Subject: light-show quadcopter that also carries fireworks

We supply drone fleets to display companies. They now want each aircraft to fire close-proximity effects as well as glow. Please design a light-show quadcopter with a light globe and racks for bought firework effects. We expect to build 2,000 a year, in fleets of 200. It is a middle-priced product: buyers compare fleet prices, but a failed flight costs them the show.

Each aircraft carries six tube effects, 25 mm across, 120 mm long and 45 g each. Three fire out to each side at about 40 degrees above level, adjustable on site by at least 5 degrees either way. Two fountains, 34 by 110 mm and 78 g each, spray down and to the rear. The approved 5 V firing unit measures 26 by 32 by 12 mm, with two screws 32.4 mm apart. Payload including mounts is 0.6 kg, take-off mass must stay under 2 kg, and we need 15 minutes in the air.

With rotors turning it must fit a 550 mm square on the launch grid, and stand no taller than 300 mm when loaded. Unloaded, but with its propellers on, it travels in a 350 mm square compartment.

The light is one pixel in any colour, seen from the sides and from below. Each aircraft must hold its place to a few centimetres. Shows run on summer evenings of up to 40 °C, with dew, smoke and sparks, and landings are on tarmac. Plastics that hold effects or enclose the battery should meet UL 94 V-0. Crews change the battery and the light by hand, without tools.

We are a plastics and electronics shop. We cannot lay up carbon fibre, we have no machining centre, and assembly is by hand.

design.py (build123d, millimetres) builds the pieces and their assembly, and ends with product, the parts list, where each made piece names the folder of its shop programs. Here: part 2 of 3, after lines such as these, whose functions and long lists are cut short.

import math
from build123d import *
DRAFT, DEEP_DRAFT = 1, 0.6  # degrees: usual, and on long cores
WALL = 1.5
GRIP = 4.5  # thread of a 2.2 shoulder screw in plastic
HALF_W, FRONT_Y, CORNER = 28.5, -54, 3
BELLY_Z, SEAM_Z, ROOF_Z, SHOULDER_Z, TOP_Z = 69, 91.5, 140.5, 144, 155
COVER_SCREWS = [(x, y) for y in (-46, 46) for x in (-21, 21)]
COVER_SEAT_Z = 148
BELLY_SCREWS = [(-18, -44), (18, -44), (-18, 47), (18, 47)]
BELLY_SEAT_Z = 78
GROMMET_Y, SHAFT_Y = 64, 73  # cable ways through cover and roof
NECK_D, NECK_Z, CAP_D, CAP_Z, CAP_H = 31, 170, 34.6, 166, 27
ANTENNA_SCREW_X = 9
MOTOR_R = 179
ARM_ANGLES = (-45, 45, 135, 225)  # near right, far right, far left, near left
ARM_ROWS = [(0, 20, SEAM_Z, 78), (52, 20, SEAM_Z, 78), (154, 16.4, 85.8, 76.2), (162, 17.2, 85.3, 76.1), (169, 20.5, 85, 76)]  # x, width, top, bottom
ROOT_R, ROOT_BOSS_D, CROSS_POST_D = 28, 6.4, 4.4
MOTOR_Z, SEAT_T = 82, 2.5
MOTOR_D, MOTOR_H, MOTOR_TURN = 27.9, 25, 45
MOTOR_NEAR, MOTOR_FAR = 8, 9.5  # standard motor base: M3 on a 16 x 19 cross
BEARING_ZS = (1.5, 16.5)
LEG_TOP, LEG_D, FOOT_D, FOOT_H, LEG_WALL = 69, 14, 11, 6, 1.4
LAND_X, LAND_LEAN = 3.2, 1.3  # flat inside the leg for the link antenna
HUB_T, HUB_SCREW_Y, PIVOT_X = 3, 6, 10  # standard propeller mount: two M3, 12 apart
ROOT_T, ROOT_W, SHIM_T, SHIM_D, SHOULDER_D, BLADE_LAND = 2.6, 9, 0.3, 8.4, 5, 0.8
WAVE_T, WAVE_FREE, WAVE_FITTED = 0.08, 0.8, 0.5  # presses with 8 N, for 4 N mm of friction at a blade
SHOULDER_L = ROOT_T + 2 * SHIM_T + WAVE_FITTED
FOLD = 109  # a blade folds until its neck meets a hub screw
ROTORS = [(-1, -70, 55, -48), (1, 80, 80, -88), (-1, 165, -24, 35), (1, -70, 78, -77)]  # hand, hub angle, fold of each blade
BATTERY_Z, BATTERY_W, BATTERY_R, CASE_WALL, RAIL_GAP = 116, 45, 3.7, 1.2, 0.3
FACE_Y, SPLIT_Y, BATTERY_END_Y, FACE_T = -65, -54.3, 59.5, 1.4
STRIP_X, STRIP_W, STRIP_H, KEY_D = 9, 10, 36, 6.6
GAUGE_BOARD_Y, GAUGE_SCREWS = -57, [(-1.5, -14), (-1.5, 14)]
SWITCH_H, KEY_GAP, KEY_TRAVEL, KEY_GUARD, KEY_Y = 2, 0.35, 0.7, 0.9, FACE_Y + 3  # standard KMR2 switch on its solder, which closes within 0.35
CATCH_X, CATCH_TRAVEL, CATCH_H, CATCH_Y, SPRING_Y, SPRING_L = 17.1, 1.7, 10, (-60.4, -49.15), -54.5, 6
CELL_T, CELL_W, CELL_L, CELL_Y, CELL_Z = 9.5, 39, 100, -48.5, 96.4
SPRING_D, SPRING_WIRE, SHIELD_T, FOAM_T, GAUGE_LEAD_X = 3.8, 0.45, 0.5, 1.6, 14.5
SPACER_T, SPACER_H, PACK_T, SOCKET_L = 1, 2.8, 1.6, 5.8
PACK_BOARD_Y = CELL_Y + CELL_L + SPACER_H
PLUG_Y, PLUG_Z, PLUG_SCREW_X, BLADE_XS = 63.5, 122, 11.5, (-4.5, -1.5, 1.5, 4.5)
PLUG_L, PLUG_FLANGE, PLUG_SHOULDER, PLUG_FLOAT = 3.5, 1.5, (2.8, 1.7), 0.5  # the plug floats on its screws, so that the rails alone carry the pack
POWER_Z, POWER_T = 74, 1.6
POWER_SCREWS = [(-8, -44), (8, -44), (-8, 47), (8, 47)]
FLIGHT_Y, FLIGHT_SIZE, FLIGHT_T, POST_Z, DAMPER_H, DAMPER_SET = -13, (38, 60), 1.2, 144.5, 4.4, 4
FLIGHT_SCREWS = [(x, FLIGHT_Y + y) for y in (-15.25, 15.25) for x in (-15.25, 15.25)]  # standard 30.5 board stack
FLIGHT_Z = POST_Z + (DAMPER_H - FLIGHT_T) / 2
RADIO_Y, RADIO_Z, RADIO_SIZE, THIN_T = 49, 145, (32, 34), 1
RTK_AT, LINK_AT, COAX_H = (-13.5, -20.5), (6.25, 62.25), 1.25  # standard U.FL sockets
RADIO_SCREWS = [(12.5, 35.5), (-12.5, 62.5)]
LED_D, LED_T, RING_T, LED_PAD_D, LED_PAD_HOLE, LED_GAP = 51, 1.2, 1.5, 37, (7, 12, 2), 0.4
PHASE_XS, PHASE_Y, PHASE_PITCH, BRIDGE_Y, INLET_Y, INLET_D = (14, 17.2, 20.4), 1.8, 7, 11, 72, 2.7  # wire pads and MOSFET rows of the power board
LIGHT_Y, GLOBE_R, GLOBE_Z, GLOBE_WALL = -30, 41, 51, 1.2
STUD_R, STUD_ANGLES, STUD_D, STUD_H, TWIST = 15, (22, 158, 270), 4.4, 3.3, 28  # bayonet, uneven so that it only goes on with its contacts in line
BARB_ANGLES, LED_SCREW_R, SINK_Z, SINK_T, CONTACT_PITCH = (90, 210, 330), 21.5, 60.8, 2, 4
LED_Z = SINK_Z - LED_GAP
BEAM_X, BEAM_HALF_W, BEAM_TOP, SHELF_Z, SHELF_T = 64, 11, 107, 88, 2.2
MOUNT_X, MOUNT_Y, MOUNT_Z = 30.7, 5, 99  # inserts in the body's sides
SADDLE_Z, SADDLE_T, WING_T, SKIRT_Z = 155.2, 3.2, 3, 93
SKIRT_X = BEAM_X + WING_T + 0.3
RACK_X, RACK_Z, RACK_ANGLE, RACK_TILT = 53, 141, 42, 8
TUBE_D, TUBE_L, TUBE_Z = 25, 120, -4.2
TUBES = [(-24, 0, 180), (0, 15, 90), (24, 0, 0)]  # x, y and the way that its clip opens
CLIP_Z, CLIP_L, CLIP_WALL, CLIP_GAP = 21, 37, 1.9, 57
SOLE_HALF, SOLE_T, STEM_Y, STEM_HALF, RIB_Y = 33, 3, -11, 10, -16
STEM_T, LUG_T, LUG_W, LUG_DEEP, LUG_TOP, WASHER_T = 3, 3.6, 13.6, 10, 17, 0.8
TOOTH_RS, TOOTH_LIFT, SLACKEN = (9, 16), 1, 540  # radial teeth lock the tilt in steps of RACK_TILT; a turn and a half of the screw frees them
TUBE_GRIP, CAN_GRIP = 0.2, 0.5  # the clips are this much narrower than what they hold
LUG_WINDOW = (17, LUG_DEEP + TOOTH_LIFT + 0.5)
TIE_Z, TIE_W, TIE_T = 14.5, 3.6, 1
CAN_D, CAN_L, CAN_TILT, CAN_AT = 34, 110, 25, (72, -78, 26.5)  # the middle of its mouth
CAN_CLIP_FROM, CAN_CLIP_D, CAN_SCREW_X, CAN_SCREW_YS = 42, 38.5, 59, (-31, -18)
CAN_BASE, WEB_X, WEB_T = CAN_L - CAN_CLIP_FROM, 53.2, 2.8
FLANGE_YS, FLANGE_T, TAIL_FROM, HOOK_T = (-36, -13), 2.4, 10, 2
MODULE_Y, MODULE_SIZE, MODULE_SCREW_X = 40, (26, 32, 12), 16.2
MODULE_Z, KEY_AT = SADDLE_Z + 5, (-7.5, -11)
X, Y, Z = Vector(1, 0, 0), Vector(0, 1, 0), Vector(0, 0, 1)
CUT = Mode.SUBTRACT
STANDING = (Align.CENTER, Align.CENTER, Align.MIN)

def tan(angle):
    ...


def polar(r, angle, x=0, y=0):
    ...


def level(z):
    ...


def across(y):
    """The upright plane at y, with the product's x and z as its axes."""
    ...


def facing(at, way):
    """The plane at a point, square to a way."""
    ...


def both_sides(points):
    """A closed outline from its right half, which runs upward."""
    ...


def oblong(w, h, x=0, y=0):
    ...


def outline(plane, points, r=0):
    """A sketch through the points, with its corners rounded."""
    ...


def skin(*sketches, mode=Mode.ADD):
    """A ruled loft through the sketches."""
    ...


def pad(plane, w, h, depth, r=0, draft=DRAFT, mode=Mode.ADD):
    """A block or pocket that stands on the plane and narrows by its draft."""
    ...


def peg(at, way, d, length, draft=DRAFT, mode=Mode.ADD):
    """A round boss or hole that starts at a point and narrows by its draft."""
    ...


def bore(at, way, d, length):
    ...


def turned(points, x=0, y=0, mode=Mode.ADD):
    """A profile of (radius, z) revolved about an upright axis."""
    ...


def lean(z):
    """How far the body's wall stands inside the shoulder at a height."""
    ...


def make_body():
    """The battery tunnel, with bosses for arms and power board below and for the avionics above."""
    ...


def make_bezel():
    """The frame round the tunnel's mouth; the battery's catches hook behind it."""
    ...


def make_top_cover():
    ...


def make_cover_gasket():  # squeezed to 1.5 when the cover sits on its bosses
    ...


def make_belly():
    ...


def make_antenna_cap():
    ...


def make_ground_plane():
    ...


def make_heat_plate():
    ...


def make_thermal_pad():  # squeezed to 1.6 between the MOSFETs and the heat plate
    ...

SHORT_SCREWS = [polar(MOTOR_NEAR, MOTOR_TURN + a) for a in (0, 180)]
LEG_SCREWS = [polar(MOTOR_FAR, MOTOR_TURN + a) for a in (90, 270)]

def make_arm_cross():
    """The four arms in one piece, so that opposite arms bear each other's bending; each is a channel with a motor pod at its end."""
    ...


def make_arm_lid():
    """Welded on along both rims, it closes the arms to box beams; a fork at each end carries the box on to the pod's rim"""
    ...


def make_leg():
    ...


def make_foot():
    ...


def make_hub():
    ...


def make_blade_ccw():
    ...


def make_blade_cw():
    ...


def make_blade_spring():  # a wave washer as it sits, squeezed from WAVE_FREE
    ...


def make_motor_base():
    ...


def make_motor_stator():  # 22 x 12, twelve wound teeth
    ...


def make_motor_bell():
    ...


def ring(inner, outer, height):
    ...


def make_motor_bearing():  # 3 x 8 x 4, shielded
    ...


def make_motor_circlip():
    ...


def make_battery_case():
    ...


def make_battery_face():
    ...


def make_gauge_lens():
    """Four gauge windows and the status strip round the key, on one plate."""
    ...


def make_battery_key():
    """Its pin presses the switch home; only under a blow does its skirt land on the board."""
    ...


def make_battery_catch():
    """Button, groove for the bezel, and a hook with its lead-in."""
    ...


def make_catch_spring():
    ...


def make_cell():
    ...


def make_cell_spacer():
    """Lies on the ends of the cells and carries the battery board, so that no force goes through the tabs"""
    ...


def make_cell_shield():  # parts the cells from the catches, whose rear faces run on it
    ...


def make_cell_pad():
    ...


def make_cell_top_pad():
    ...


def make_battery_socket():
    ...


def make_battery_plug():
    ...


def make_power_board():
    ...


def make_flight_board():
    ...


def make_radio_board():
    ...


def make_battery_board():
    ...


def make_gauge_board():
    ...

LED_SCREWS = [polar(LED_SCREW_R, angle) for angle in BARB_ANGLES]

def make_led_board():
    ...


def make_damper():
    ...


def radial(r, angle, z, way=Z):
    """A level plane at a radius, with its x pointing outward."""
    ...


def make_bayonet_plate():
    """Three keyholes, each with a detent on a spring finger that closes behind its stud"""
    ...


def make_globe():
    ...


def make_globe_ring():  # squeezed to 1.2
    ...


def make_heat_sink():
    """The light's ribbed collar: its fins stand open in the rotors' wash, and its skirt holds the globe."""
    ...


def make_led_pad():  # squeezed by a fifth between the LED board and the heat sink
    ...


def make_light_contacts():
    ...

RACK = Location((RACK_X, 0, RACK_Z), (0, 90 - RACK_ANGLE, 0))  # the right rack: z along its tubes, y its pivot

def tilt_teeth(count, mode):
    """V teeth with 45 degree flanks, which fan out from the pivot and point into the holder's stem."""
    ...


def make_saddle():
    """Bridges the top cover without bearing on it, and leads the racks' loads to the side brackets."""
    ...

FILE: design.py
def make_side_bracket():
    """A box beam between body and saddle, with clip holes at both ends of its shelf, so that one piece serves both sides."""
    inner, outer = HALF_W - lean(SHELF_Z) + 0.05, BEAM_X + (MOUNT_Z - SHELF_Z) * tan(DRAFT)
    with BuildPart() as bracket:
        pad(facing(((inner + outer) / 2, 0, SHELF_Z), Z), outer - inner, 2 * BEAM_HALF_W + 0.6, BEAM_TOP - SHELF_Z, 1)
        shelf = [(inner + 5, BEAM_HALF_W + 3), (CAN_SCREW_X - 5, 36), (outer + 0.6, 36)]
        extrude(outline(level(SHELF_Z), [*((x, -y) for x, y in shelf), *reversed(shelf)], 3), SHELF_T)
        for y in (-MOUNT_Y, MOUNT_Y):  # the web between the pockets bears the screws' clamping force
            pad(facing(((MOUNT_X + BEAM_X) / 2, y, SHELF_Z), Z), BEAM_X - MOUNT_X - 4.4, 8.6, BEAM_TOP - SHELF_Z - 1.9, 1, mode=CUT)
        pad(facing((MOUNT_X, 0, MOUNT_Z), -X), 2 * MOUNT_Y + 8.2, 8.2, 4, 3.9, -DRAFT, CUT)  # sits on the body's bosses
        pad(facing((MOUNT_X, 0, SHELF_Z + 3.4), -X), 2 * MOUNT_Y + 8.2, 3.4, 4, 1, -DRAFT, CUT)
        for y in (-MOUNT_Y, MOUNT_Y):
            bore((MOUNT_X, y, MOUNT_Z), X, 3.4, 40)
        for y in CAN_SCREW_YS:
            for side in (-1, 1):
                bore((CAN_SCREW_X, side * y, SHELF_Z), Z, 3.2, SHELF_T)
    return bracket.part


def clip_mouth(plane, angle, r, length, mode=CUT):
    """The opening of a C clip that stands on the plane, drafted like its bore."""
    def wedge(z):
        back = -z * tan(DEEP_DRAFT) / math.sin(math.radians(CLIP_GAP))
        tip = polar(back, angle)
        return outline(plane.offset(z), [tip, polar(r, angle - CLIP_GAP, *tip), polar(1.6 * r, angle), polar(r, angle + CLIP_GAP, *tip)])
    return skin(wedge(-1), wedge(length + 1), mode=mode)


def holder_hollow(z):
    """The room between the three clips."""
    g = (z - CLIP_Z - CLIP_L) * tan(DEEP_DRAFT)
    return outline(level(z), both_sides([(13.3 + 1.6 * g, STEM_Y - g), (9.3 + g, -3), (9.6 + g, 3.8 + 1.6 * g), (3.5, 0.5 + g)]), 0.8)


def holder_rooms(mode):
    """The seats of the tubes with their mouths, and the room between them."""
    for x, y, angle in TUBES:
        peg((x, y, CLIP_Z), Z, TUBE_D - TUBE_GRIP, CLIP_L, -DEEP_DRAFT, mode)
        clip_mouth(facing((x, y, CLIP_Z), Z), angle, TUBE_D / 2 + 5, CLIP_L, mode)
    skin(holder_hollow(CLIP_Z), holder_hollow(CLIP_Z + CLIP_L), mode=mode)


def under_clips(back, front):
    """All that lies under the clips' drafted lower ends."""
    return outline(Plane.YZ, [(back, -60), (front, -60), *((y, CLIP_Z + (y - RIB_Y) * tan(DEEP_DRAFT)) for y in (front, back))])


def make_tube_holder():
    """Three C clips on a ribbed stem, over a sole on which the tubes stand; its origin is the pivot."""
    r, top, back = TUBE_D / 2 + CLIP_WALL, CLIP_Z + CLIP_L, STEM_Y - STEM_T
    with BuildPart() as holder:
        for x, y, _ in TUBES:
            beads = [(r + h, CLIP_Z + z + k) for z in (2, CLIP_L / 2) for h, k in ((0, -1), (0.7, -0.5), (0.7, 0.5), (0, 1))] if x else []
            turned([(0, CLIP_Z), (r, CLIP_Z), *beads, (r, top), (0, top)], x, y)
        extrude(outline(level(CLIP_Z), both_sides([(STEM_HALF, back), (19, back + 1), (r + 0.5, 0), (r - 0.1, TUBES[1][1] + 0.5)])), CLIP_L)
        extrude(under_clips(RIB_Y, 32), 45, both=True, mode=CUT)
        holder_rooms(CUT)
        skin(*(outline(across(y), oblong(2 * half, SOLE_T - 2 * (y - STEM_Y) * tan(DEEP_DRAFT), 0, TUBE_Z - SOLE_T / 2)) for y, half in ((STEM_Y, SOLE_HALF), (8, SOLE_HALF - 1), (23, 8))))
        low = TUBE_Z - SOLE_T
        pad(facing((0, STEM_Y, (low + CLIP_Z + 1) / 2), -Y), 2 * STEM_HALF, CLIP_Z + 1 - low, STEM_Y - back, 0, 0)
        ribs = [(x, low, CLIP_Z + 1, 1.2) for x in (0.6 - STEM_HALF, STEM_HALF - 0.6)] + [(x, CLIP_Z, top, 1.2) for x in (-6.5, 6.5)] + [(0, 6.5, CLIP_Z + 1, 1.2)]
        ribs += [(0, z - 0.6, z + 0.6, 2 * STEM_HALF - 1) for z in (6.5, 11.5, 16.5, CLIP_Z + 0.8)]
        for x, z0, z1, w in ribs:
            pad(facing((x, back, (z0 + z1) / 2), -Y), w, z1 - z0, back - RIB_Y, 0, 0)
        extrude(outline(level(low), both_sides([(15, RIB_Y), (26, STEM_Y)])), SOLE_T)  # leads the sole's load round the window, and tapers to clear the rotor
        for side in (-1, 1):  # cheeks beside the lug tie the sole to the stem
            cheek = pad(facing((side * (STEM_HALF - 0.3), STEM_Y, (TUBE_Z + CLIP_Z) / 2), Y), 1.8, CLIP_Z - TUBE_Z + 2, LUG_DEEP + 3, draft=DEEP_DRAFT, mode=Mode.PRIVATE)
            add(cheek & extrude(under_clips(RIB_Y, 32), 45, both=True, mode=Mode.PRIVATE))
        tilt_teeth(7, CUT)
        bore((0, STEM_Y, 0), -Y, 4.3, 5)
        pad(facing((0, STEM_Y + LUG_WINDOW[1] / 2, TUBE_Z + 0.1), -Z), *LUG_WINDOW, SOLE_T + 1, 0, 0, CUT)  # the saddle's lug passes the sole
    return holder.part


def can_plane(s):
    """The plane across a canister at a distance from its mouth, which is the origin."""
    way = Vector(0, *polar(1, CAN_TILT))
    return Plane(way * s, x_dir=X, z_dir=way)


def hung(side):
    """Takes the product's frame into that of a canister clip, whose z is the canister's axis."""
    return (Pos(side * CAN_AT[0], *CAN_AT[1:]) * can_plane(CAN_CLIP_FROM).location).inverse()


def canister_room(mode, more=0):
    """The bore runs on along the tail, up to the hook."""
    peg((0, 0, CAN_BASE), -Z, CAN_D + more, CAN_BASE, -DEEP_DRAFT, mode)
    clip_mouth(facing((0, 0, CLIP_L), -Z), 270, CAN_D / 2 + 5, CLIP_L, mode)


def canister_clip(side, drilled=True):
    """A C clip that opens downward, on an upright web under the bracket's shelf; a hook on its tail takes the canister's thrust."""
    (front, back), web_x, r = FLANGE_YS, side * (WEB_X - CAN_AT[0]), (CAN_D - CAN_GRIP) / 2
    with BuildPart() as clip:
        extrude(hung(side) * outline(Plane.YZ.offset(side * WEB_X), [(front, 49), (back + 7, 60), (back, 80), (back, SHELF_Z), (front, SHELF_Z)]), 3, both=True)
        pad(facing((web_x, -20, TAIL_FROM), Z), WEB_T, 50, 50, draft=DEEP_DRAFT, mode=Mode.INTERSECT)
        skin(*(hung(side) * outline(Plane.YZ.offset(side * x), oblong(back - front, t, (front + back) / 2, SHELF_Z - t / 2))
               for x in (WEB_X, CAN_SCREW_X + 4.5) for t in [FLANGE_T - (x - CAN_SCREW_X) * tan(DEEP_DRAFT)]))
        peg((0, 0, TAIL_FROM), -Z, CAN_CLIP_D, TAIL_FROM)
        peg((0, 0, TAIL_FROM), Z, CAN_CLIP_D, CLIP_L - TAIL_FROM, DEEP_DRAFT)
        pad(facing((web_x + side * 2.5, -7.5, TAIL_FROM), Z), 5, 7, CLIP_L - TAIL_FROM, draft=DEEP_DRAFT)  # fills the wedge between web and clip
        pad(facing((web_x + side * 0.6, 0, TAIL_FROM), Z), WEB_T + 1.8, 10, CAN_BASE + HOOK_T - TAIL_FROM, draft=DEEP_DRAFT)  # tail and hook
        pad(facing((web_x + side * 4, 0, CAN_BASE), Z), 8, 8, HOOK_T, 0.6)
        canister_room(CUT)
        for angle in (90 - CLIP_GAP - 7, 90 + CLIP_GAP + 7, 270):  # ramped ribs that grip the canister
            skin(*(outline(radial(r, angle, z), oblong(1.2 - ramp, w, 0.6 + ramp / 2)) for z, ramp, w in ((0.5, 1, 1), (4, 0.4, 1.2), (CLIP_L, 0, 2.4))))
        for y in CAN_SCREW_YS if drilled else ():
            add(hung(side) * peg((side * CAN_SCREW_X, y, SHELF_Z + 1), -Z, 3.2, FLANGE_T + 2, 0, Mode.PRIVATE), mode=CUT)
    return clip.part


def make_canister_clip_right():
    return canister_clip(1)


def make_canister_clip_left():
    return canister_clip(-1)


# ---------------------------------------------------------------- bought units, outsides only

def make_tube_effect():
    with BuildPart() as tube:
        Cylinder(TUBE_D / 2, TUBE_L, align=STANDING)
        bore((0, 0, TUBE_L), -Z, TUBE_D - 5, 6)
    return tube.part


def make_canister_effect():
    with BuildPart() as can:
        Cylinder(CAN_D / 2, CAN_L - 0.3, align=STANDING)
        fillet(can.edges().sort_by(Axis.Z)[-1], 1.5)
    return can.part


def make_canister_foil():
    r = CAN_D / 2
    with BuildPart() as foil:
        turned([(0, 0), (r, 0), (r + 0.3, 0.3), (r + 0.3, 4), (r, 4), (r, 0.3), (0, 0.3)])
    return foil.part


def make_rack_tie():
    r, (x, _, _), (_, y, _) = TUBE_D / 2, TUBES[2], TUBES[1]
    front = math.degrees(math.atan2(x, y))
    rear = -math.degrees(math.atan2(-RIB_Y, STEM_HALF - x) - math.acos(r / math.hypot(RIB_Y, STEM_HALF - x)))
    with BuildPart() as tie:
        with BuildSketch() as band:
            with BuildLine():
                Polyline((0, RIB_Y), (STEM_HALF, RIB_Y), polar(r, rear, x))
                CenterArc((x, 0), r, rear, front - rear)
                Line(polar(r, front, x), polar(r, front, 0, y))
                CenterArc((0, y), r, front, 90 - front)
                mirror(about=Plane.YZ)
            bundle = make_face()
            offset(amount=TIE_T)
            add(bundle, mode=CUT)
        extrude(amount=TIE_W)
        with Locations((-x - r - 2.6, 0, TIE_W / 2)):
            Box(4.4, 6.4, 5.6)
    return tie.part


def make_canister_tie():
    r = CAN_CLIP_D / 2 - 0.1
    with BuildPart() as tie:
        with BuildSketch():
            with BuildLine():
                CenterArc((0, 0), r, 90 + CLIP_GAP, 360 - 2 * CLIP_GAP)
                ThreePointArc(polar(r, 90 - CLIP_GAP), (0, CAN_D / 2), polar(r, 90 + CLIP_GAP))
            bundle = make_face()
            offset(amount=TIE_T)
            add(bundle, mode=CUT)
        extrude(amount=TIE_W)
        with Locations((0, -r - 2.5, TIE_W / 2)):
            Box(6.4, 4.2, 5.6)
    return tie.part


def make_firing_module():
    w, length, h = MODULE_SIZE
    with BuildPart() as module:
        pad(level(0), w, length, h, 2, 0)
        pad(level(0), 2 * MODULE_SCREW_X + 6, 7, 2, 2.5, 0)
        for x in (-MODULE_SCREW_X, MODULE_SCREW_X):
            bore((x, 0, 0), Z, 2.5, 2)
        pad(facing((*KEY_AT, h), -Z), 8, 4, 5, 0, 0, CUT)
        pad(facing((0, length / 2, h / 2), -Y), 6.5, 4.5, 3.2, 0, 0, CUT)  # standard JST GH socket, 4 poles
    return module.part


def make_safety_key():
    with BuildPart() as key:
        pad(facing((0, 0, 0), -Z), 8, 4, 5, 0, 0)
        with BuildSketch(Plane.XZ):
            with Locations((-1, 15)):
                Circle(10)
            Rectangle(11, 9, align=(Align.CENTER, Align.MIN))
            with Locations((-1, 15)):
                Circle(5.5, mode=CUT)
        extrude(amount=2, both=True)
    return key.part


def make_rtk_antenna():
    with BuildPart() as antenna:
        turned([(0, 0), (12.5, 0), (12.5, 5), (11, 5), (11, 19.5), (0, 19.5)])
        for x in (-ANTENNA_SCREW_X, ANTENNA_SCREW_X):
            bore((x, 0, 0), Z, 2.5, 4.2)
    return antenna.part


def make_link_antenna():
    with BuildPart() as strip:
        Box(0.6, 4.8, 42, align=(Align.MAX, Align.CENTER, Align.MIN))
    return strip.part


def make_grommet():  # its skin closes round the lead
    with BuildPart() as grommet:
        turned([(2.5, -WALL - 1.5), (5.5, -WALL - 1.5), (5.5, -WALL), (4, -WALL), (4, 0), (5.5, 0), (5.5, 1.5), (1.25, 1.5), (1.25, 0.7), (2.5, 0.2)])
    return grommet.part


def screw(d, length, head_d, head_h, key=0, crown=0.3, shoulder=None):
    """A screw that bears on z = 0, with a hexagon socket or, without a key size, a cross recess."""
    with BuildPart() as part:
        Cylinder(head_d / 2, head_h, align=STANDING)
        fillet(part.edges().sort_by(Axis.Z)[-1], crown)
        with BuildSketch(level(head_h)):
            if key:
                RegularPolygon(key / 2, 6, major_radius=False)
            else:
                Rectangle(d, d / 4)
                Rectangle(d / 4, d)
        extrude(amount=-0.55 * head_h, mode=CUT)
        if shoulder:
            peg((0, 0, 0), -Z, *shoulder, 0)
        peg((0, 0, 0), -Z, d, length, 0)
        chamfer(part.edges().sort_by(Axis.Z)[0], d / 8)
    return part.part


def make_insert():
    with BuildPart() as insert:
        turned([(1.5, 0), (2, 0), (2, -4), (1.5, -4)])
    return insert.part


def lock_nut(d, flats, height):
    with BuildPart() as nut:
        with BuildSketch():
            RegularPolygon(flats / 2, 6, major_radius=False)
        extrude(amount=0.8 * d)
        Cylinder(flats / 2 - 0.2, height, align=STANDING)
        Cylinder(d / 2, height, align=STANDING, mode=CUT)
    return nut.part


# ---------------------------------------------------------------- places

UPWARD, FORWARD, REARWARD = (180, 0, 0), (-90, 0, 0), (90, 0, 0)  # the way that a screw goes in
SIDES = [Rot(0, 0, 0), Rot(0, 0, 180)]
ARMS = [Rot(0, 0, angle) for angle in ARM_ANGLES]
PODS = [arm * Pos(MOTOR_R, 0, 0) for arm in ARMS]
MOTORS = [pod * Location((0, 0, MOTOR_Z), (0, 0, MOTOR_TURN)) for pod in PODS]
BELLS = [Location((*polar(MOTOR_R, angle), MOTOR_Z), (0, 0, rotor[1])) for angle, rotor in zip(ARM_ANGLES, ROTORS)]
HUBS = [bell * Pos(0, 0, MOTOR_H) for bell in BELLS]
FOLDS = [fold for rotor in ROTORS for fold in rotor[2:]]
HANDS = [rotor[0] for rotor in ROTORS for _ in range(2)]
PIVOTS = [HUBS[k // 2] * Rot(0, 0, 180 * k) * Location((PIVOT_X, 0, HUB_T), (0, 0, fold)) for k, fold in enumerate(FOLDS)]
BLADES = [pivot * Pos(0, 0, SHIM_T + ROOT_T / 2) for pivot in PIVOTS]
STRIPS = [pod * Location((LAND_X, 0, FOOT_H), (0, LAND_LEAN, 0)) * Pos(0, 0, 10) for pod in PODS[1:3]]
RACKS = [side * RACK for side in SIDES]
CANS = [Pos(side * CAN_AT[0], *CAN_AT[1:]) * can_plane(0).location for side in (1, -1)]
PACK, LIGHT, MODULE = Pos(0, 0, BATTERY_Z), Pos(0, LIGHT_Y, 0), Pos(0, MODULE_Y, MODULE_Z)
CATCHES = [PACK, PACK * Rot(0, 180, 0)]


def spot(place, *point):
    """A point of a placed piece, in the product's frame."""
    return [round(v, 2) for v in (place * Pos(*point)).position]


def heading(place, *way):
    return [round(v, 4) for v in (place * Pos(*way)).position - place.position]


def copies(name, *numbers):
    return [f"{name}-{n}" for n in numbers]


def put(names, way, travel=30):
    return {"put": [names] if isinstance(names, str) else names, "from": list(way), "travel": travel}


# ---------------------------------------------------------------- wiring
# Supply rails
#   VBAT  14.8 V, 18 A in hover with the light and 49 A for seconds: four cells, the battery board's 35 A fuse and switches, 40 A blade plug, Battery lead, the power board's shunt; feeds the speed controllers
#   VLIGHT  14.8 V, 1.9 A: 3 A fuse on the power board, spring contacts, LED board, whose four current drivers feed the LEDs; 26 W at most, dimmed by its thermistor
#   +5V   0.8 A, step-down converter and 1.25 A fuse on the power board: Flight lead to the flight board, then Radio lead
#   +5V_CUE  0.2 A, behind a 0.5 A fold-back limiter on the flight board: Module lead
#   +3V3  0.6 A, a regulator each on power and flight board and for each radio; 0.1 A on the LED board; 20 mA from the battery's cell monitor, by the Gauge lead
# Motors, sensors and stops
#   rotor 1 to 4: an EFM8BB1, an FD6288 and six MOSFETs each on the power board, by Motor lead 1 to 4; commutated by back EMF, so no encoder and no brake
#   inertial sensors, magnetometers, barometer and RTK receiver: on the flight board; the RTK antenna by RTK lead, to J4
#   current, cell voltages and pack temperature: shunt amplifier and cell monitor, through the battery's bus isolator, by Battery lead and Flight lead
#   stop: the ground station's command on either radio link, by Link lead 1 and 2; the battery's key, whose controller has the cell monitor open the switches; the bought show module has its own safety key

def harness(name, after, first, last, way, holds=None, cover=None, **content):
    """One run from end a to end b; its way lists free lengths, points and holds."""
    via = ["a", *way, "b"]
    return {"name": name, "after": after, "ends": {"a": first, "b": last}, "holds": holds or {}, "runs": [{"via": via, "cover": cover} if cover else via], **content}


def cores(size, *rows):
    """Wires from pin to like pin, each as net, colour and amps."""
    return [[net, f"a.{pin}", f"b.{pin}", f"{size} {colour}".strip(), amps] for pin, (net, colour, amps) in enumerate(rows, 1)]


def end(copy, by, place, at, out, row=(0, 1, 0), **more):
    return {"on": copy, "by": by, "at": spot(place, *at), "out": heading(place, *out), "row": heading(place, *row), **more}


def socket(board_name, ref, **more):
    return {"board": f"{board_name} board-1", "ref": ref, **more}


def tape(copy, place, at, along):
    return {"by": "tape", "on": copy, "at": spot(place, *at), "along": heading(place, *along)}


def lane(n, side):
    """The way through an arm from tip to root, on one side of its boss; the leads are threaded in after the lid is welded on."""
    return [spot(ARMS[n - 1], x, side * y, z) for x, y, z in ((135, 3.5, 81.5), (105, 4, 83), (75, 4.5, 84.5), (47, 5, 85.5), (ROOT_R, 5.7, 86))]


def motor_lead(n, length):
    side, arm = (-1) ** (n + 1), ARMS[n - 1]
    return harness(f"Motor lead {n}", f"Motor screw-{2 * n}", end(f"Motor base-{n}", "lead", arm, (170.3, 0, 83.2), (-1, 0, -0.3), pitch=2),
                   socket("Power", f"J1{n}", out=[0, 0, 1], after="Power board screw-4"),
                   [length, spot(arm, 158, side, 80.8), *lane(n, side), spot(arm, 18, side * 5.7, 86.5), spot(arm, 13.5, side * 8.5, 85)],
                   wires=cores("AWG20 silicone", *((f"M{n}_{phase}", colour, 6.4) for phase, colour in zip("ABC", ("black", "red", "yellow")))))


def link_lead(n, length):
    """From the antenna in a far leg to J2 or J3 of the radio board."""
    side, arm = 3 - 2 * n, ARMS[n]
    hull = [[side * x, y, h] for x, y, h in ((8, 14.5, 85 + 1.6 * n), (1.5, 14, 85 + 1.6 * n), (-2.5, 20, 85 + 1.6 * n), (-1, 27, 82.5 + 3 * n), (7, 35, 82.5 + 3 * n), (13, 47, 86), (13.5, 62, 86))]
    return harness(f"Link lead {n}", f"Leg screw-{2 * n + 2}", end(f"Link antenna-{n}", "lead", STRIPS[n - 1], (-0.6, 0, 42), (0, 0, 1)),
                   end("Radio board-1", "U.FL", HULL, (side * LINK_AT[0], LINK_AT[1], RADIO_Z + THIN_T + COAX_H), (0, 0, 1), (1, 0, 0), exit=[0, 1, 0], after="Radio screw-2"),
                   [length, *(spot(arm, x, 0, h) for x, h in ((182, 68), (178.5, 74.5), (172, 77.8), (164, 78.8))), *lane(n + 1, side), *hull, "shaft", 60, [side * 12, 72, 122], [side * 6.5, 73.5, 139]],
                   {"shaft": {**tape("Body-1", HULL, (side * 13, 72, 97), (0, 0, 1)), "after": "Root screw-4"}}, cables=COAX)


def effect_lead(n, cue, last, way, holds=None):
    """The twin lead that a bought effect comes with, to its terminals on the bought module."""
    side = 3 - 2 * n
    first = end("Firing module-1", "spring", MODULE, (side * MODULE_SIZE[0] / 2, 7 * cue - 17.5, 9), (side, 0, 0), pitch=2.5)
    name = f"Cue {4 * n - 4 + cue}"
    return harness(name, f"Canister tie-{n}", first, last, way, holds, wires=cores("AWG26", (f"{name} A", "orange", 0.01), (f"{name} B", "orange", 0.01)))


def tube_lead(n, cue, angle, way):
    rack, (x, y, _) = RACKS[n - 1], TUBES[cue - 1]
    holds = {"tube": tape(f"Tube effect-{3 * n - 1}", rack, (0, TUBES[1][1] + TUBE_D / 2 + 1.3, 1), (1, 0, 0))} if "tube" in way else {}
    return effect_lead(n, cue, end(f"Tube effect-{3 * n - 3 + cue}", "lead", rack, (*polar(TUBE_D / 2, angle, x, y), 3), (*polar(1, angle + 30), 0), (0, 0, 1), pitch=1.4), way, holds)


def canister_lead(n):
    side = 3 - 2 * n
    return effect_lead(n, 4, end(f"Canister effect-{n}", "lead", CANS[n - 1], (0, 0, CAN_L), (0, 0, 1), pitch=1.4),
                       [68, [side * 23, 50, 165], [side * 31, 44, 146], "hull", 78, [side * 38, 33, 95], [side * 55, 36, 84], [side * 68, 32, 78]],
                       {"hull": tape("Body-1", HULL, (side * (HALF_W + 0.8), 34, 116), (0, 0, -1))})


HULL, LEFT_RACK = Location(), RACKS[1]
COAX = [{"kind": "coax", "d": 1.13, "from": "a", "to": "b"}]
RADIO_NETS = ["WIFI_RX", "WIFI_TX", "WIFI_EN", "WIFI_BOOT", "LINK_SCK", "LINK_MISO", "LINK_MOSI", "LINK_NSS"]
BUS = [("SDA", "blue", 0.01), ("SCL", "green", 0.01)]
HARNESSES = [
    *[motor_lead(n, 175) for n in (1, 2, 3, 4)],
    link_lead(1, 270),
    link_lead(2, 270),
    harness("Battery lead", "Plug screw-2",
            end("Battery plug-1", "lead", HULL, (0, PLUG_Y + PLUG_L, PLUG_Z), (0, 1, 0), (1, 0, 0), pins={pin: [x, PLUG_Y + PLUG_L, PLUG_Z] for pin, x in zip("2431", BLADE_XS)}),
            socket("Power", "J1", out=[0, 0, 1], after="Power board screw-4"), [55, [0, 73, 121], [0, 77.5, 116], [0, 78, 108], [0, 75.5, 95]],
            wires=cores("", ("PACK+", "AWG12 silicone red", 18), ("GND", "AWG12 silicone black", 18), ("SDA", "AWG28 silicone blue", 0.01), ("SCL", "AWG28 silicone green", 0.01))),
    harness("Flight lead", "Power board-1", socket("Power", "J2"), socket("Flight", "J1", after="Radio screw-2"),
            [142, [-4, 63, 87.5], [-8.5, 69, 89], [-9, 72, 97], [-9.5, 71.5, 112], [-9.5, 71.5, 124], [-2, 73, 135], [0, 73, 144], [5, 68, 150], [10, 55, 151], [10, 38, 151], [11, 27, 149.5]],
            wires=cores("AWG28 PTFE", ("+5V", "red", 0.8), ("GND", "black", 0.8), *((f"PWM{n}", "white", 0.01) for n in (1, 2, 3, 4)), ("CURRENT", "yellow", 0.01), ("LIGHT", "grey", 0.01), *BUS)),
    harness("Radio lead", "Radio screw-2", socket("Flight", "J2", keyed="its lead reaches no other socket"), socket("Radio", "J1", keyed="its lead reaches no other socket"), [32, [-13, 24, 148.5], [-20, 28, 147], [-23, 35, 145.5]],
            wires=cores("AWG28 PTFE", ("+5V", "red", 0.3), ("GND", "black", 0.3), *((net, "white", 0.01) for net in RADIO_NETS))),
    harness("Module lead", "Radio screw-2", socket("Flight", "J3"),
            end("Firing module-1", "JST GH 4", MODULE, (0, MODULE_SIZE[1] / 2, 6), (0, 1, 0), (1, 0, 0), fitted_in_place=True, after="Module screw-2"),
            [68, [-2, 30, 149.5], [-5, 45, 150], [-2.5, 58, 149], [0, GROMMET_Y - 0.5, 151], [0, GROMMET_Y, 157], [0, GROMMET_Y, 163]],
            cover="sleeve", wires=cores("AWG28 PTFE", ("+5V_CUE", "red", 0.2), ("GND", "black", 0.2), ("CUE_RX", "white", 0.01), ("CUE_TX", "yellow", 0.01))),
    harness("RTK lead", "Antenna screw-2", end("RTK antenna-1", "lead", HULL, (0, 0, NECK_Z + 0.5), (0, 0, -1)),
            end("Flight board-1", "U.FL", HULL, (*RTK_AT, FLIGHT_Z + FLIGHT_T + COAX_H), (0, 0, 1), (1, 0, 0), exit=[0, 1, 0], after="@cover"),
            [88, [0, -1.5, 163], [3, -8, 158.5], [9.5, -5, 156], [10, 4, 154], [3, 9.5, 152], [-7, 7, 152], [-11, -2, 151.5], [-13.5, -12, 150]], cables=COAX),
    harness("Gauge lead", "Battery socket-1", socket("Battery", "J2", out=[0, 0, 1]), socket("Gauge", "J1", out=[0, 1, 0]),
            [94, [GAUGE_LEAD_X, 48, 135.3], "cell", 85, [13, -50.5, 135], [7, -52, 130], [-8, -52, 124], [-11, -52, 110], [-3, -51, 101], [6, -51, 100.5]],
            {"cell": {**tape("Cell-4", HULL, (GAUGE_LEAD_X, -38, 135.3), (0, -1, 0)), "after": "@pack board"}},
            wires=cores("AWG32 PTFE", ("+3V3", "red", 0.02), ("GND", "black", 0.02), ("CELL_SDA", "blue", 0.01), ("CELL_SCL", "green", 0.01), ("KEY", "white", 0.01))),
    tube_lead(1, 1, 100, [37, [21, 28, 172], [29, 21, 171]]),
    tube_lead(1, 2, 115, [55, [25, 36, 170], [39, 33, 160]]),
    tube_lead(1, 3, 70, [60, [27, 42, 166], [42, 33, 154], "tube", 38, spot(RACKS[0], 18, 25, 2)]),
    tube_lead(2, 1, 165, [45, [-20, 26, 171], [-23, 12, 174], [-25, 2, 173]]),
    tube_lead(2, 2, 125, [92, [-21, 32, 174], [-21, 14, 177], [-22, 0, 169], spot(LEFT_RACK, -34, 12, -1), spot(LEFT_RACK, -20, 24, 2)]),
    tube_lead(2, 3, 70, [105, [-23, 38, 171], [-23, 18, 169], [-20.5, 0, 165], spot(LEFT_RACK, -33, 13, -3), spot(LEFT_RACK, -16, 25, -2), "tube", 38, spot(LEFT_RACK, 18, 25, 2)]),
    canister_lead(1),
    canister_lead(2),
]

if __name__ == "__main__":
    leg, foot, hub, blade_ccw, blade_cw, blade_spring = make_leg(), make_foot(), make_hub(), make_blade_ccw(), make_blade_cw(), make_blade_spring()
    motor_base, motor_stator, motor_bell, motor_bearing, motor_circlip = make_motor_base(), make_motor_stator(), make_motor_bell(), make_motor_bearing(), make_motor_circlip()
    catch, catch_spring, cell, damper, thermal_pad, link_antenna = make_battery_catch(), make_catch_spring(), make_cell(), make_damper(), make_thermal_pad(), make_link_antenna()
    side_bracket, tube_holder, tube, canister, foil = make_side_bracket(), make_tube_holder(), make_tube_effect(), make_canister_effect(), make_canister_foil()
    rack_tie, canister_tie, pivot_nut, clip_nut, shim, insert = make_rack_tie(), make_canister_tie(), lock_nut(4, 7, 5), lock_nut(3, 5.5, 4), ring(SHOULDER_D + 0.1, SHIM_D, SHIM_T), make_insert()
    tapping, tapping_long, tapping_large = (*(screw(2.2, length, 4.2, 1.8, crown=0.8) for length in (6.5, 8)), screw(2.9, 9.5, 5.5, 2.4, crown=1))
    button_screw, leg_screw, saddle_screw, pivot_screw = screw(3, 6, 5.7, 1.65, 2, 1.2), screw(3, 16, 5.7, 1.65, 2, 1.2), screw(3, 40, 5.5, 3, 2.5), screw(4, 14, 7.6, 2.2, 2.5, 1.7)
    clip_screw, antenna_screw, stud_screw = screw(3, 10, 5.6, 2.4, crown=1.2), screw(2.5, 5, 5, 2.1, crown=1), screw(2.2, STUD_H + GRIP, 7, 1.6, crown=1, shoulder=(STUD_D, STUD_H))
    blade_screw, damper_screw = screw(3, SHOULDER_L + HUB_T, SHIM_D, 1.6, 2.5, 0.5, (SHOULDER_D, SHOULDER_L)), screw(2.2, DAMPER_SET + GRIP, 6, 1.5, crown=0.8, shoulder=(2.8, DAMPER_SET))
    plug_screw, pivot_washer = screw(2.2, PLUG_SHOULDER[1] + GRIP, 6, 1.5, crown=0.8, shoulder=PLUG_SHOULDER), ring(4.3, 9, WASHER_T)

    assembly = Compound(children=[
        make_body(),  # Body-1
        make_bezel(),  # Bezel-1
        make_top_cover(),  # Top cover-1
        make_cover_gasket(),  # Cover gasket-1
        *[Pos(x, y, COVER_SEAT_Z) * tapping for x, y in COVER_SCREWS],  # Cover screw
        Pos(0, GROMMET_Y, TOP_Z) * make_grommet(),  # Grommet-1
        Pos(0, 0, NECK_Z) * make_ground_plane(),  # Ground plane-1
        Pos(0, 0, NECK_Z + 0.5) * make_rtk_antenna(),  # RTK antenna-1
        *[Location((x, 0, NECK_Z - WALL), UPWARD) * antenna_screw for x in (-ANTENNA_SCREW_X, ANTENNA_SCREW_X)],  # Antenna screw
        Pos(0, 0, CAP_Z) * make_antenna_cap(),  # Antenna cap-1
        make_belly(),  # Belly-1
        *[Location((x, y, BELLY_SEAT_Z), UPWARD) * tapping_long for x, y in BELLY_SCREWS],  # Belly screw
        Pos(0, 0, BELLY_Z + WALL) * make_heat_plate(),  # Heat plate-1
        *[Pos(0, y, BELLY_Z + WALL + 1) * thermal_pad for y in (-BRIDGE_Y, BRIDGE_Y)],  # Thermal pad
        Pos(0, 0, POWER_Z) * make_power_board(),  # Power board-1
        *[Location((x, y, POWER_Z), UPWARD) * tapping_long for x, y in POWER_SCREWS],  # Power board screw
        Pos(0, PLUG_Y, PLUG_Z) * make_battery_plug(),  # Battery plug-1
        *[Location((x, PLUG_Y - PLUG_SHOULDER[1], PLUG_Z), REARWARD) * plug_screw for x in (-PLUG_SCREW_X, PLUG_SCREW_X)],  # Plug screw
        Pos(0, 0, FLIGHT_Z) * make_flight_board(),  # Flight board-1
        *[Pos(x, y, POST_Z) * damper for x, y in FLIGHT_SCREWS],  # Damper
        *[Pos(x, y, POST_Z + DAMPER_SET) * damper_screw for x, y in FLIGHT_SCREWS],  # Damper screw
        Pos(0, 0, RADIO_Z) * make_radio_board(),  # Radio board-1
        *[Pos(x, y, RADIO_Z + THIN_T) * tapping for x, y in RADIO_SCREWS],  # Radio screw
        make_arm_cross(),  # Arm cross-1

        make_arm_lid(),  # Arm lid-1
        *[place * Location((ROOT_R, 0, ARM_ROWS[0][3]), UPWARD) * tapping_large for place in ARMS],  # Root screw
        *[place * leg for place in PODS],  # Leg
        *[place * foot for place in PODS],  # Foot
        *[place * link_antenna for place in STRIPS],  # Link antenna
        *[place * Location((x, y, LEG_TOP), UPWARD) * leg_screw for place in PODS for x, y in LEG_SCREWS],  # Leg screw
        *[place * Location((x, y, MOTOR_Z - SEAT_T), UPWARD) * button_screw for place in PODS for x, y in SHORT_SCREWS],  # Motor screw
        *[place * motor_base for place in MOTORS],  # Motor base
        *[place * motor_stator for place in MOTORS],  # Motor stator
        *[place * Pos(0, 0, z) * motor_bearing for place in MOTORS for z in BEARING_ZS],  # Motor bearing
        *[place * motor_bell for place in BELLS],  # Motor bell
        *[place * Pos(0, 0, 0.85) * motor_circlip for place in BELLS],  # Motor circlip
        *[place * hub for place in HUBS],  # Hub
        *[place * Pos(0, y, HUB_T) * button_screw for place in HUBS for y in (-HUB_SCREW_Y, HUB_SCREW_Y)],  # Hub screw
        *[place * blade_ccw for place, hand in zip(BLADES, HANDS) if hand > 0],  # Blade CCW
        *[place * blade_cw for place, hand in zip(BLADES, HANDS) if hand < 0],  # Blade CW
        *[place * Pos(0, 0, z) * shim for place in PIVOTS for z in (0, SHOULDER_L - SHIM_T)],  # Blade washer
        *[place * Pos(0, 0, SHIM_T + ROOT_T) * blade_spring for place in PIVOTS],  # Blade spring
        *[place * Pos(0, 0, SHOULDER_L) * blade_screw for place in PIVOTS],  # Blade screw
        PACK * make_battery_case(),  # Battery case-1
        PACK * make_battery_face(),  # Battery face-1
        PACK * make_gauge_lens(),  # Gauge lens-1
        PACK * Location((STRIP_X, KEY_Y, 0), REARWARD) * make_battery_key(),  # Battery key-1
        PACK * Location((0, GAUGE_BOARD_Y, 0), REARWARD) * make_gauge_board(),  # Gauge board-1
        *[PACK * Location((x, GAUGE_BOARD_Y, z), FORWARD) * tapping for x, z in GAUGE_SCREWS],  # Gauge screw
        *[place * catch for place in CATCHES],  # Battery catch
        *[place * Location((CATCH_X - CATCH_TRAVEL, SPRING_Y, 0), (0, 90, 0)) * catch_spring for place in CATCHES],  # Catch spring
        *[Location((0, CELL_Y, CELL_Z + CELL_T * (k + 0.5)), (0, 180 * k, 0)) * cell for k in range(4)],  # Cell
        Pos(0, CELL_Y + CELL_L / 2, CELL_Z - FOAM_T) * make_cell_pad(),  # Cell pad-1
        Pos(0, CELL_Y + CELL_L / 2, CELL_Z + 4 * CELL_T) * make_cell_top_pad(),  # Cell top pad-1
        PACK * Location((0, CELL_Y, 0), REARWARD) * make_cell_shield(),  # Cell shield-1
        PACK * Location((0, CELL_Y + CELL_L, 0), FORWARD) * make_cell_spacer(),  # Cell spacer-1
        PACK * Location((0, PACK_BOARD_Y, 0), FORWARD) * make_battery_board(),  # Battery board-1
        Pos(0, PACK_BOARD_Y + PACK_T, PLUG_Z) * make_battery_socket(),  # Battery socket-1
        LIGHT * make_light_contacts(),  # Light contacts-1
        *[LIGHT * Location((*polar(STUD_R, angle), BELLY_Z - STUD_H), UPWARD) * stud_screw for angle in STUD_ANGLES],  # Bayonet screw
        LIGHT * make_bayonet_plate(),  # Bayonet plate-1
        LIGHT * make_heat_sink(),  # Heat sink-1
        LIGHT * Pos(0, 0, LED_Z) * make_led_pad(),  # LED pad-1
        LIGHT * Location((0, 0, LED_Z), (0, 180, 0)) * make_led_board(),  # LED board-1
        *[LIGHT * Location((x, y, LED_Z - LED_T), UPWARD) * tapping_long for x, y in LED_SCREWS],  # Heat sink screw
        LIGHT * Pos(0, 0, SINK_Z - RING_T) * make_globe_ring(),  # Globe ring-1
        LIGHT * make_globe(),  # Globe-1
        *[side * Location((MOUNT_X, y, MOUNT_Z), (0, 90, 0)) * insert for side in SIDES for y in (-MOUNT_Y, MOUNT_Y)],  # Insert
        *[side * side_bracket for side in SIDES],  # Side bracket
        make_saddle(),  # Saddle-1
        *[side * Location((SKIRT_X, y, MOUNT_Z), (0, 90, 0)) * saddle_screw for side in SIDES for y in (-MOUNT_Y, MOUNT_Y)],  # Saddle screw
        MODULE * make_firing_module(),  # Firing module-1
        MODULE * Pos(*KEY_AT, MODULE_SIZE[2]) * make_safety_key(),  # Safety key-1
        *[MODULE * Pos(x, 0, 2) * tapping for x in (-MODULE_SCREW_X, MODULE_SCREW_X)],  # Module screw
        *[place * tube_holder for place in RACKS],  # Tube holder
        *[place * Location((0, STEM_Y - STEM_T, 0), REARWARD) * pivot_washer for place in RACKS],  # Pivot washer
        *[place * Location((0, STEM_Y - STEM_T - WASHER_T, 0), REARWARD) * pivot_screw for place in RACKS],  # Pivot screw
        *[place * Location((0, STEM_Y + LUG_T, 0), FORWARD) * Rot(0, 0, 30) * pivot_nut for place in RACKS],  # Pivot nut
        *[place * Pos(x, y, TUBE_Z) * tube for place in RACKS for x, y, _ in TUBES],  # Tube effect
        *[place * Pos(0, 0, TIE_Z) * rack_tie for place in RACKS],  # Rack tie
        hung(1).inverse() * make_canister_clip_right(),  # Canister clip right-1
        hung(-1).inverse() * make_canister_clip_left(),  # Canister clip left-1
        *[Pos(side * CAN_SCREW_X, y, SHELF_Z + SHELF_T) * clip_screw for side in (1, -1) for y in CAN_SCREW_YS],  # Clip screw
        *[Location((side * CAN_SCREW_X, y, SHELF_Z - FLANGE_T), UPWARD) * clip_nut for side in (1, -1) for y in CAN_SCREW_YS],  # Clip nut
        *[place * Pos(0, 0, 0.3) * canister for place in CANS],  # Canister effect
        *[place * foil for place in CANS],  # Canister foil
        *[place * Pos(0, 0, CAN_CLIP_FROM + 1.5) * canister_tie for place in CANS],  # Canister tie
    ])

    def made(material, finish, *names, **more):
        return {name: {"folder": name.lower().replace(" ", "_"), "material": material, "finish": finish, **more} for name in names}

    def bought(what, *names, **more):
        return {name: {"bought": what, **more} for name in names}

    def thread(d, pitch, start, end, male=False):
        return {"male": male, "d": d, "pitch": pitch, "from": start, "to": end}

    MOTOR = "brushless outrunner motor 2212, 920 KV, 16.8 V, 15 A, for folding propellers"
    CANISTER = "close-proximity show fountain 34 x 110, finished effect with leads"
    FIRING = "approved 8-cue show firing module, enclosed, 5 V 1 W, with safety key"
    BLADE_NAMES = [f"Blade {'CCW' if hand > 0 else 'CW'}-{HANDS[:k + 1].count(hand)}" for k, hand in enumerate(HANDS)]
    SPREAD = {f"fold {k + 1}": -fold for k, fold in enumerate(FOLDS)}
    FOUR, SIDE_NAMES = (1, 2, 3, 4), {1: "right", 2: "left"}

    def pair(name, n):
        return copies(name, 2 * n - 1, 2 * n)

    def tubes(n):
        return copies("Tube effect", 3 * n - 2, 3 * n - 1, 3 * n)

    def pod_steps(n):
        strip = [put(f"Link antenna-{n - 1}", Z, 70)] if n in (2, 3) else []
        return [put([f"Motor base-{n}", f"Motor stator-{n}", *pair("Motor bearing", n), f"Motor bell-{n}", f"Motor circlip-{n}"], Z), put(pair("Motor screw", n), -Z),
                {"group": f"leg {n}", "steps": [{"put": [f"Leg-{n}"]}, put(f"Foot-{n}", -Z), *strip]}, put(f"@leg {n}", -Z), put(pair("Leg screw", n), -Z, 90)]

    product = {
        "name": "Light-show quadcopter with firework racks",
        "yearly": 2000,  # an estimate: ten fleets of 200
        "pieces": {
            **made("PC-ABS V0", "black plastic", "Body", "Bezel", "Top cover", "Belly"),
            **made("PA6-GF30", "black plastic", "Arm cross", "Arm lid"),
            **made("PA6-GF30", "#2c3236 plastic", "Blade CCW", "Blade CW"),
            **made("PA6-GF30 V0", "black plastic", "Saddle", "Side bracket", "Tube holder", "Canister clip right", "Canister clip left"),
            **made("PA6", "black plastic", "Leg"),
            **made("PC V0", "black plastic", "Battery case", "Battery face", "Cell shield", "Cell spacer", "Bayonet plate"),
            **made("PC", "white plastic", "Antenna cap"),
            **made("PC", "#20f5b0 plastic", "Globe"),
            **made("PC V0", "#20f5b0 plastic", "Gauge lens", "Battery key"),
            **made("PBT V0", "dark grey plastic", "Battery catch"),
            **made("rubber EPDM", "black rubber", "Foot"),
            **made("silicone", "black rubber", "Cover gasket"),
            **made("silicone", "light grey rubber", "Globe ring", "Thermal pad", "LED pad"),  # the pads are ceramic-filled gap filler
            **made("foam", "dark grey foam", "Cell pad", "Cell top pad"),
            **made("stainless steel 304", "stainless steel", "Catch spring"),
            **made("aluminium 5052-H32", "aluminium", "Heat plate"),
            **made("aluminium A380", "black paint", "Heat sink"),
            **made("copper", "copper", "Ground plane"),
            **made("FR4", "green", "Power board", "Flight board", "Radio board", "Battery board", "Gauge board"),
            **made("FR4", "white", "LED board"),
            "Hub": {"folder": "hub", "material": "aluminium 6061-T6", "finish": "black anodised", "threads": [thread(3, 0.5, [x, 0, 0], [x, 0, HUB_T]) for x in (-PIVOT_X, PIVOT_X)]},
            **bought(MOTOR, "Motor base", material="aluminium 7075", finish="black anodised", grams=5,
                     threads=[thread(3, 0.5, [x, y, 0], [x, y, 3.5]) for x, y in ((MOTOR_NEAR, 0), (-MOTOR_NEAR, 0), (0, MOTOR_FAR), (0, -MOTOR_FAR))]),
            **bought(MOTOR, "Motor stator", material="copper on silicon steel", finish="copper", grams=22.3),
            **bought(MOTOR, "Motor bearing", material="bearing steel 100Cr6", finish="steel", grams=0.8),
            **bought(MOTOR, "Motor circlip", material="spring steel", finish="blackened steel", grams=0.1),
            **bought(MOTOR, "Motor bell", material="aluminium and steel", finish="black anodised", grams=23,
                     threads=[thread(3, 0.5, [0, y, MOTOR_H], [0, y, MOTOR_H - 3.7]) for y in (-HUB_SCREW_Y, HUB_SCREW_Y)]),
            **bought("propeller shoulder screw 5 x 3.7, M3 x 3 with locking patch", "Blade screw", material="stainless steel 304", finish="stainless steel", grams=1.4,
                     threads=[thread(3, 0.5, [0, 0, -SHOULDER_L], [0, 0, -SHOULDER_L - HUB_T], True)]),
            **bought("PTFE washer 5.1 x 8.4 x 0.3", "Blade washer", material="PTFE", finish="dark grey plastic", grams=0.02),
            **bought(f"wave spring washer 5.2 x 8.2 x {WAVE_T}, {WAVE_FREE} high when free, 8 N at {WAVE_FITTED}", "Blade spring", material="spring steel", finish="stainless steel", grams=0.02, flexible=True),
            **bought("TAPPING 2.2x6.5", "Cover screw", "Radio screw", "Gauge screw", "Module screw"),
            **bought("TAPPING 2.2x8", "Belly screw", "Power board screw", "Heat sink screw"),
            **bought("shoulder screw for plastics 2.2 x 4.5, shoulder 2.8 x 4", "Damper screw", material="stainless steel 304", finish="stainless steel", grams=0.6,
                     threads=[thread(2.2, -1, [0, 0, -DAMPER_SET], [0, 0, -DAMPER_SET - GRIP], True)]),
            **bought("shoulder screw for plastics 2.2 x 4.5, shoulder 2.8 x 1.7", "Plug screw", material="stainless steel 304", finish="stainless steel", grams=0.5,
                     threads=[thread(2.2, -1, [0, 0, -PLUG_SHOULDER[1]], [0, 0, -PLUG_SHOULDER[1] - GRIP], True)]),
            **bought("silicone damping grommet 6 x 4.4 for a 4 mm board hole", "Damper", material="silicone", finish="light grey rubber", grams=0.1),
            **bought("TAPPING 2.9x9.5", "Root screw"),
            **bought("ISO7045 M3x10", "Clip screw"),
            **bought("ISO10511 M3", "Clip nut"),
            **bought("shoulder screw for plastics 2.2 x 4.5, shoulder 4.4 x 3.3", "Bayonet screw", material="stainless steel 304", finish="stainless steel", grams=0.9,
                     threads=[thread(2.2, -1, [0, 0, -STUD_H], [0, 0, -STUD_H - GRIP], True)]),
            **bought("ISO7380 M3x6", "Motor screw", "Hub screw"),  # with thread locker
            **bought("ISO7380 M3x16", "Leg screw"),  # with thread locker
            **bought("ISO7380 M4x14", "Pivot screw", finish="blackened steel"),
            **bought("ISO7089 M4", "Pivot washer", finish="blackened steel"),
            **bought("ISO10511 M4", "Pivot nut"),
            **bought("ISO4762 M3x40", "Saddle screw", finish="blackened steel"),  # with a nylon locking patch
            **bought("ISO7045 M2.5x5", "Antenna screw"),  # with a nylon locking patch
            **bought("INSERT M3x4", "Insert"),
            **bought("rubber membrane grommet for an 8 mm hole, 1.5 mm panel, for a 2.5 mm lead", "Grommet", material="rubber", finish="black rubber", grams=0.3),
            **bought("lithium polymer pouch cell 9539100, 3.7 V, 5000 mAh, 20C, tabs", "Cell", material="lithium polymer", finish="aluminium", grams=90),
            **bought("battery blade socket, 4 poles, 40 A", "Battery socket", material="PBT-GF30", finish="black plastic", grams=2),
            **bought("battery blade plug, 4 poles, 40 A, floating flange, with silicone leads", "Battery plug", material="PBT-GF30", finish="black plastic", grams=4),
            **bought("spring contact block, 3 pins, 3 A", "Light contacts", material="PBT-GF30", finish="gold", grams=1),  # drawn at its working height, with its pins 1 mm pressed in
            **bought("multi-band helical GNSS antenna 25 x 19.5, active, with coaxial lead", "RTK antenna", material="copper on PC", finish="copper", grams=9,
                     threads=[thread(2.5, 0.45, [x, 0, 0], [x, 0, 4.2]) for x in (-ANTENNA_SCREW_X, ANTENNA_SCREW_X)]),
            **bought("printed strip antenna 42 x 4.8, 900 MHz and 2.4 GHz, self-adhesive, with coaxial lead", "Link antenna", material="FR4", finish="green", grams=0.4),
            **bought(FIRING, "Firing module", material="PC", finish="black plastic", grams=22),
            **bought(FIRING, "Safety key", material="PC", finish="#e8501e plastic", grams=2),
            **bought("close-proximity show effect 25 x 120, finished, in a card tube, with leads", "Tube effect", material="card", finish="#d9bf94 paint", grams=45),
            **bought(CANISTER, "Canister effect", material="card", finish="#2a3038 paint", grams=77),
            **bought(CANISTER, "Canister foil", material="aluminium 1050-H14", finish="aluminium", grams=0.5),
            **bought("cable tie 3.6 x 300, V-0 nylon, 180 N", "Rack tie", material="pa66", finish="black plastic", grams=1, flexible=True),
            **bought("cable tie 3.6 x 200, V-0 nylon, 180 N", "Canister tie", material="pa66", finish="black plastic", grams=0.7, flexible=True),
        },
        "bodies": {
            "airframe": ["Body-1"],
            **{f"rotor {n}": [f"Motor bell-{n}", f"Motor circlip-{n}", f"Hub-{n}", *pair("Hub screw", n), *pair("Blade screw", n), *pair("Blade spring", n),
                              *pair("Blade washer", 2 * n - 1), *pair("Blade washer", 2 * n)] for n in FOUR},
            **{f"blade {k + 1}": [name] for k, name in enumerate(BLADE_NAMES)},
            **{f"{side} rack": [f"Tube holder-{n}", *tubes(n), f"Rack tie-{n}", f"Pivot washer-{n}"] for n, side in SIDE_NAMES.items()},
            **{f"{side} clamp": [f"Pivot screw-{n}"] for n, side in SIDE_NAMES.items()},
            "battery": ["Battery case-1", "Battery face-1", "Gauge lens-1", "Gauge board-1", *pair("Gauge screw", 1), *pair("Catch spring", 1), *copies("Cell", *FOUR),
                        "Cell pad-1", "Cell top pad-1", "Cell shield-1", "Cell spacer-1", "Battery board-1", "Battery socket-1"],
            "key": ["Battery key-1"],
            **{f"{side} catch": [f"Battery catch-{n}"] for n, side in SIDE_NAMES.items()},
        },
        # the welds are ultrasonic, on energy directors that aren't drawn; the inserts are knurled and set with heat; but for the cap's, the glue is adhesive film
        "joins": [
            ["Arm lid-1", "Arm cross-1", "weld"],
            ["Bezel-1", "Body-1", "weld"], ["Antenna cap-1", "Top cover-1", "glue"], ["Heat plate-1", "Belly-1", "glue"], ["Light contacts-1", "Power board-1", "solder"],
            *[[f"Thermal pad-{n}", "Heat plate-1", "glue"] for n in (1, 2)], ["LED pad-1", "Heat sink-1", "glue"],
            *[[f"Insert-{n}", "Body-1", "press"] for n in FOUR],
            *[[f"Foot-{n}", f"Leg-{n}", "press"] for n in FOUR],
            *[[f"Link antenna-{n}", f"Leg-{n + 1}", "glue"] for n in (1, 2)],
            ["Battery face-1", "Battery case-1", "weld"], ["Battery socket-1", "Battery board-1", "solder"], ["Gauge lens-1", "Battery face-1", "weld"],
            *[[f"Cell-{n}", "Battery board-1", "solder"] for n in FOUR],
            *[[f"Cell-{n}", f"Cell-{n + 1}", "glue"] for n in (1, 2, 3)],
            ["Cell pad-1", "Cell-1", "glue"], ["Cell top pad-1", "Cell-4", "glue"], ["Cell shield-1", "Cell-2", "glue"],
            ["Globe-1", "Heat sink-1", "snap"], *[["Bayonet plate-1", f"Bayonet screw-{n}", "snap"] for n in (1, 2, 3)],  # the light twists on and off against its detents
            *[[f"Canister clip {side}-1", f"Canister effect-{n}", "press"] for n, side in SIDE_NAMES.items()],  # pushed in by hand between three ribs
            *[[f"Rack tie-{n}", name, "tie"] for n in (1, 2) for name in (f"Tube holder-{n}", *tubes(n))],
            *[[f"Canister tie-{n}", name, "tie"] for n, side in SIDE_NAMES.items() for name in (f"Canister clip {side}-1", f"Canister effect-{n}")],
        ],
        "joints": [
            *[{"name": f"rotor {n}", "type": "hinge", "on": "airframe", "moves": f"rotor {n}", "at": spot(BELLS[n - 1], 0, 0, 11), "axis": [0, 0, ROTORS[n - 1][0]], "after": SPREAD} for n in FOUR],
            *[{"name": f"fold {k + 1}", "type": "hinge", "on": f"rotor {k // 2 + 1}", "moves": f"blade {k + 1}", "at": spot(BLADES[k], 0, 0, 0), "axis": [0, 0, 1],
               "range": [-FOLD - fold, FOLD - fold], "after": {f"fold {(k ^ 1) + 1}": -FOLDS[k ^ 1]}, "holds_by": [f"Blade spring-{k + 1}", BLADE_NAMES[k]]}
              for k, fold in enumerate(FOLDS)],  # light friction bears their weight, and they straighten as the rotor spins up
            *[{"name": f"{side} clamp", "type": "screw", "on": "airframe", "moves": f"{side} clamp", "at": spot(RACKS[n - 1], 0, STEM_Y + LUG_T + 2, 0), "axis": heading(RACKS[n - 1], 0, -1, 0),
               "pitch": 0.7, "range": [0, 3600], "comes_out": True} for n, side in SIDE_NAMES.items()],
            *[{"name": f"{side} tilt", "type": "turn-slide", "on": "airframe", "moves": f"{side} rack", "at": spot(RACKS[n - 1], 0, STEM_Y, 0), "axis": heading(RACKS[n - 1], 0, -1, 0),
               "range": {"turn": [-RACK_TILT, RACK_TILT], "slide": [0, TOOTH_LIFT]}, "after": {f"{side} clamp": SLACKEN, f"{side} tilt.slide": TOOTH_LIFT},
               "holds_by": [f"Tube holder-{n}", "Saddle-1"]} for n, side in SIDE_NAMES.items()],
            {"name": "battery", "type": "slide", "on": "airframe", "moves": "battery", "at": [0, 0, BATTERY_Z], "axis": [0, -1, 0], "range": [0, 140], "comes_out": True,
             "after": {"right catch": CATCH_TRAVEL, "left catch": CATCH_TRAVEL, **SPREAD}},
            {"name": "key", "type": "slide", "on": "battery", "moves": "key", "at": spot(PACK, STRIP_X, FACE_Y + 1.5, 0), "axis": [0, 1, 0], "range": [0, KEY_TRAVEL]},  # its switch returns it
            *[{"name": f"{side} catch", "type": "slide", "on": "battery", "moves": f"{side} catch", "at": spot(CATCHES[n - 1], CATCH_X + 2, SPRING_Y, 0), "axis": heading(CATCHES[n - 1], -1, 0, 0),
               "range": [0, CATCH_TRAVEL]} for n, side in SIDE_NAMES.items()],
        ],
        "stops": [
            *[{"joint": f"{side} tilt.turn", "at": end, "between": [f"Tube holder-{n}", "Saddle-1"]} for n, side in SIDE_NAMES.items() for end in (-RACK_TILT, RACK_TILT)],
            *[{"joint": f"{side} catch", "at": end, "between": [f"Battery catch-{n}", "Battery face-1"]} for n, side in SIDE_NAMES.items() for end in (0, CATCH_TRAVEL)],
            {"joint": "battery", "at": 0, "between": ["Battery case-1", "Body-1"]},
        ],
        "springs": [{"copy": f"Catch spring-{n}", "from": ["battery", spot(CATCHES[n - 1], CATCH_X - CATCH_TRAVEL, SPRING_Y, 0)],
                     "to": [f"{side} catch", spot(CATCHES[n - 1], CATCH_X - CATCH_TRAVEL + SPRING_L, SPRING_Y, 0)]} for n, side in SIDE_NAMES.items()],
        # 920 KV is 0.0104 N m an ampere: 4 N of thrust takes 6.4 A at 6,200 rpm, and 7.4 N takes 11.6 A at 8,500 rpm
        "drives": [{"joint": f"rotor {n}", "by": [f"Motor stator-{n}", f"Motor bell-{n}"], "rated": 0.065, "peak": 0.13, "speed": 51000} for n in FOUR],
        "tools": [{"on": "Saddle-1", "at": [0, 0, SADDLE_Z], "payload_kg": 0.6}],
        "balances": True,  # it flies
        "harnesses": HARNESSES,
        "order": [
            {"put": ["Body-1"]}, put(pair("Insert", 1), X), put(pair("Insert", 2), -X), put("Bezel-1", -Y), put("Battery plug-1", -Y, 140), put(pair("Plug screw", 1), -Y, 140),
            {"group": "arms", "steps": [{"put": ["Arm cross-1"]}, put("Arm lid-1", Z), *[step for n in FOUR for step in pod_steps(n)]]},
            put("@arms", -Z, 60), put(copies("Root screw", *FOUR), -Z),
            {"group": "power", "steps": [{"put": ["Power board-1"]}, put("Light contacts-1", -Z)]}, put("@power", -Z), put(copies("Power board screw", *FOUR), -Z),
            {"group": "flight", "steps": [{"put": ["Flight board-1"]}, put(copies("Damper", *FOUR), Z)]}, put("@flight", Z), put(copies("Damper screw", *FOUR), Z),
            put("Radio board-1", Z), put(pair("Radio screw", 1), Z), put("Cover gasket-1", Z),
            {"group": "cover", "steps": [{"put": ["Top cover-1"]}, put("Grommet-1", Z), put("Ground plane-1", Z), put("RTK antenna-1", Z), put(pair("Antenna screw", 1), -Z, 40), put("Antenna cap-1", Z)]},
            put("@cover", Z), put(copies("Cover screw", *FOUR), Z),
            {"group": "belly", "steps": [{"put": ["Belly-1"]}, put("Heat plate-1", Z), put(pair("Thermal pad", 1), Z), put(copies("Bayonet screw", 1, 2, 3), -Z)]},
            put("@belly", -Z), put(copies("Belly screw", *FOUR), -Z),
            {"group": "light", "steps": [{"put": ["Bayonet plate-1"]}, put("Heat sink-1", -Z), put("LED pad-1", -Z), put("LED board-1", -Z), put(copies("Heat sink screw", 1, 2, 3), -Z),
                                         put("Globe ring-1", -Z), put("Globe-1", -Z)]},
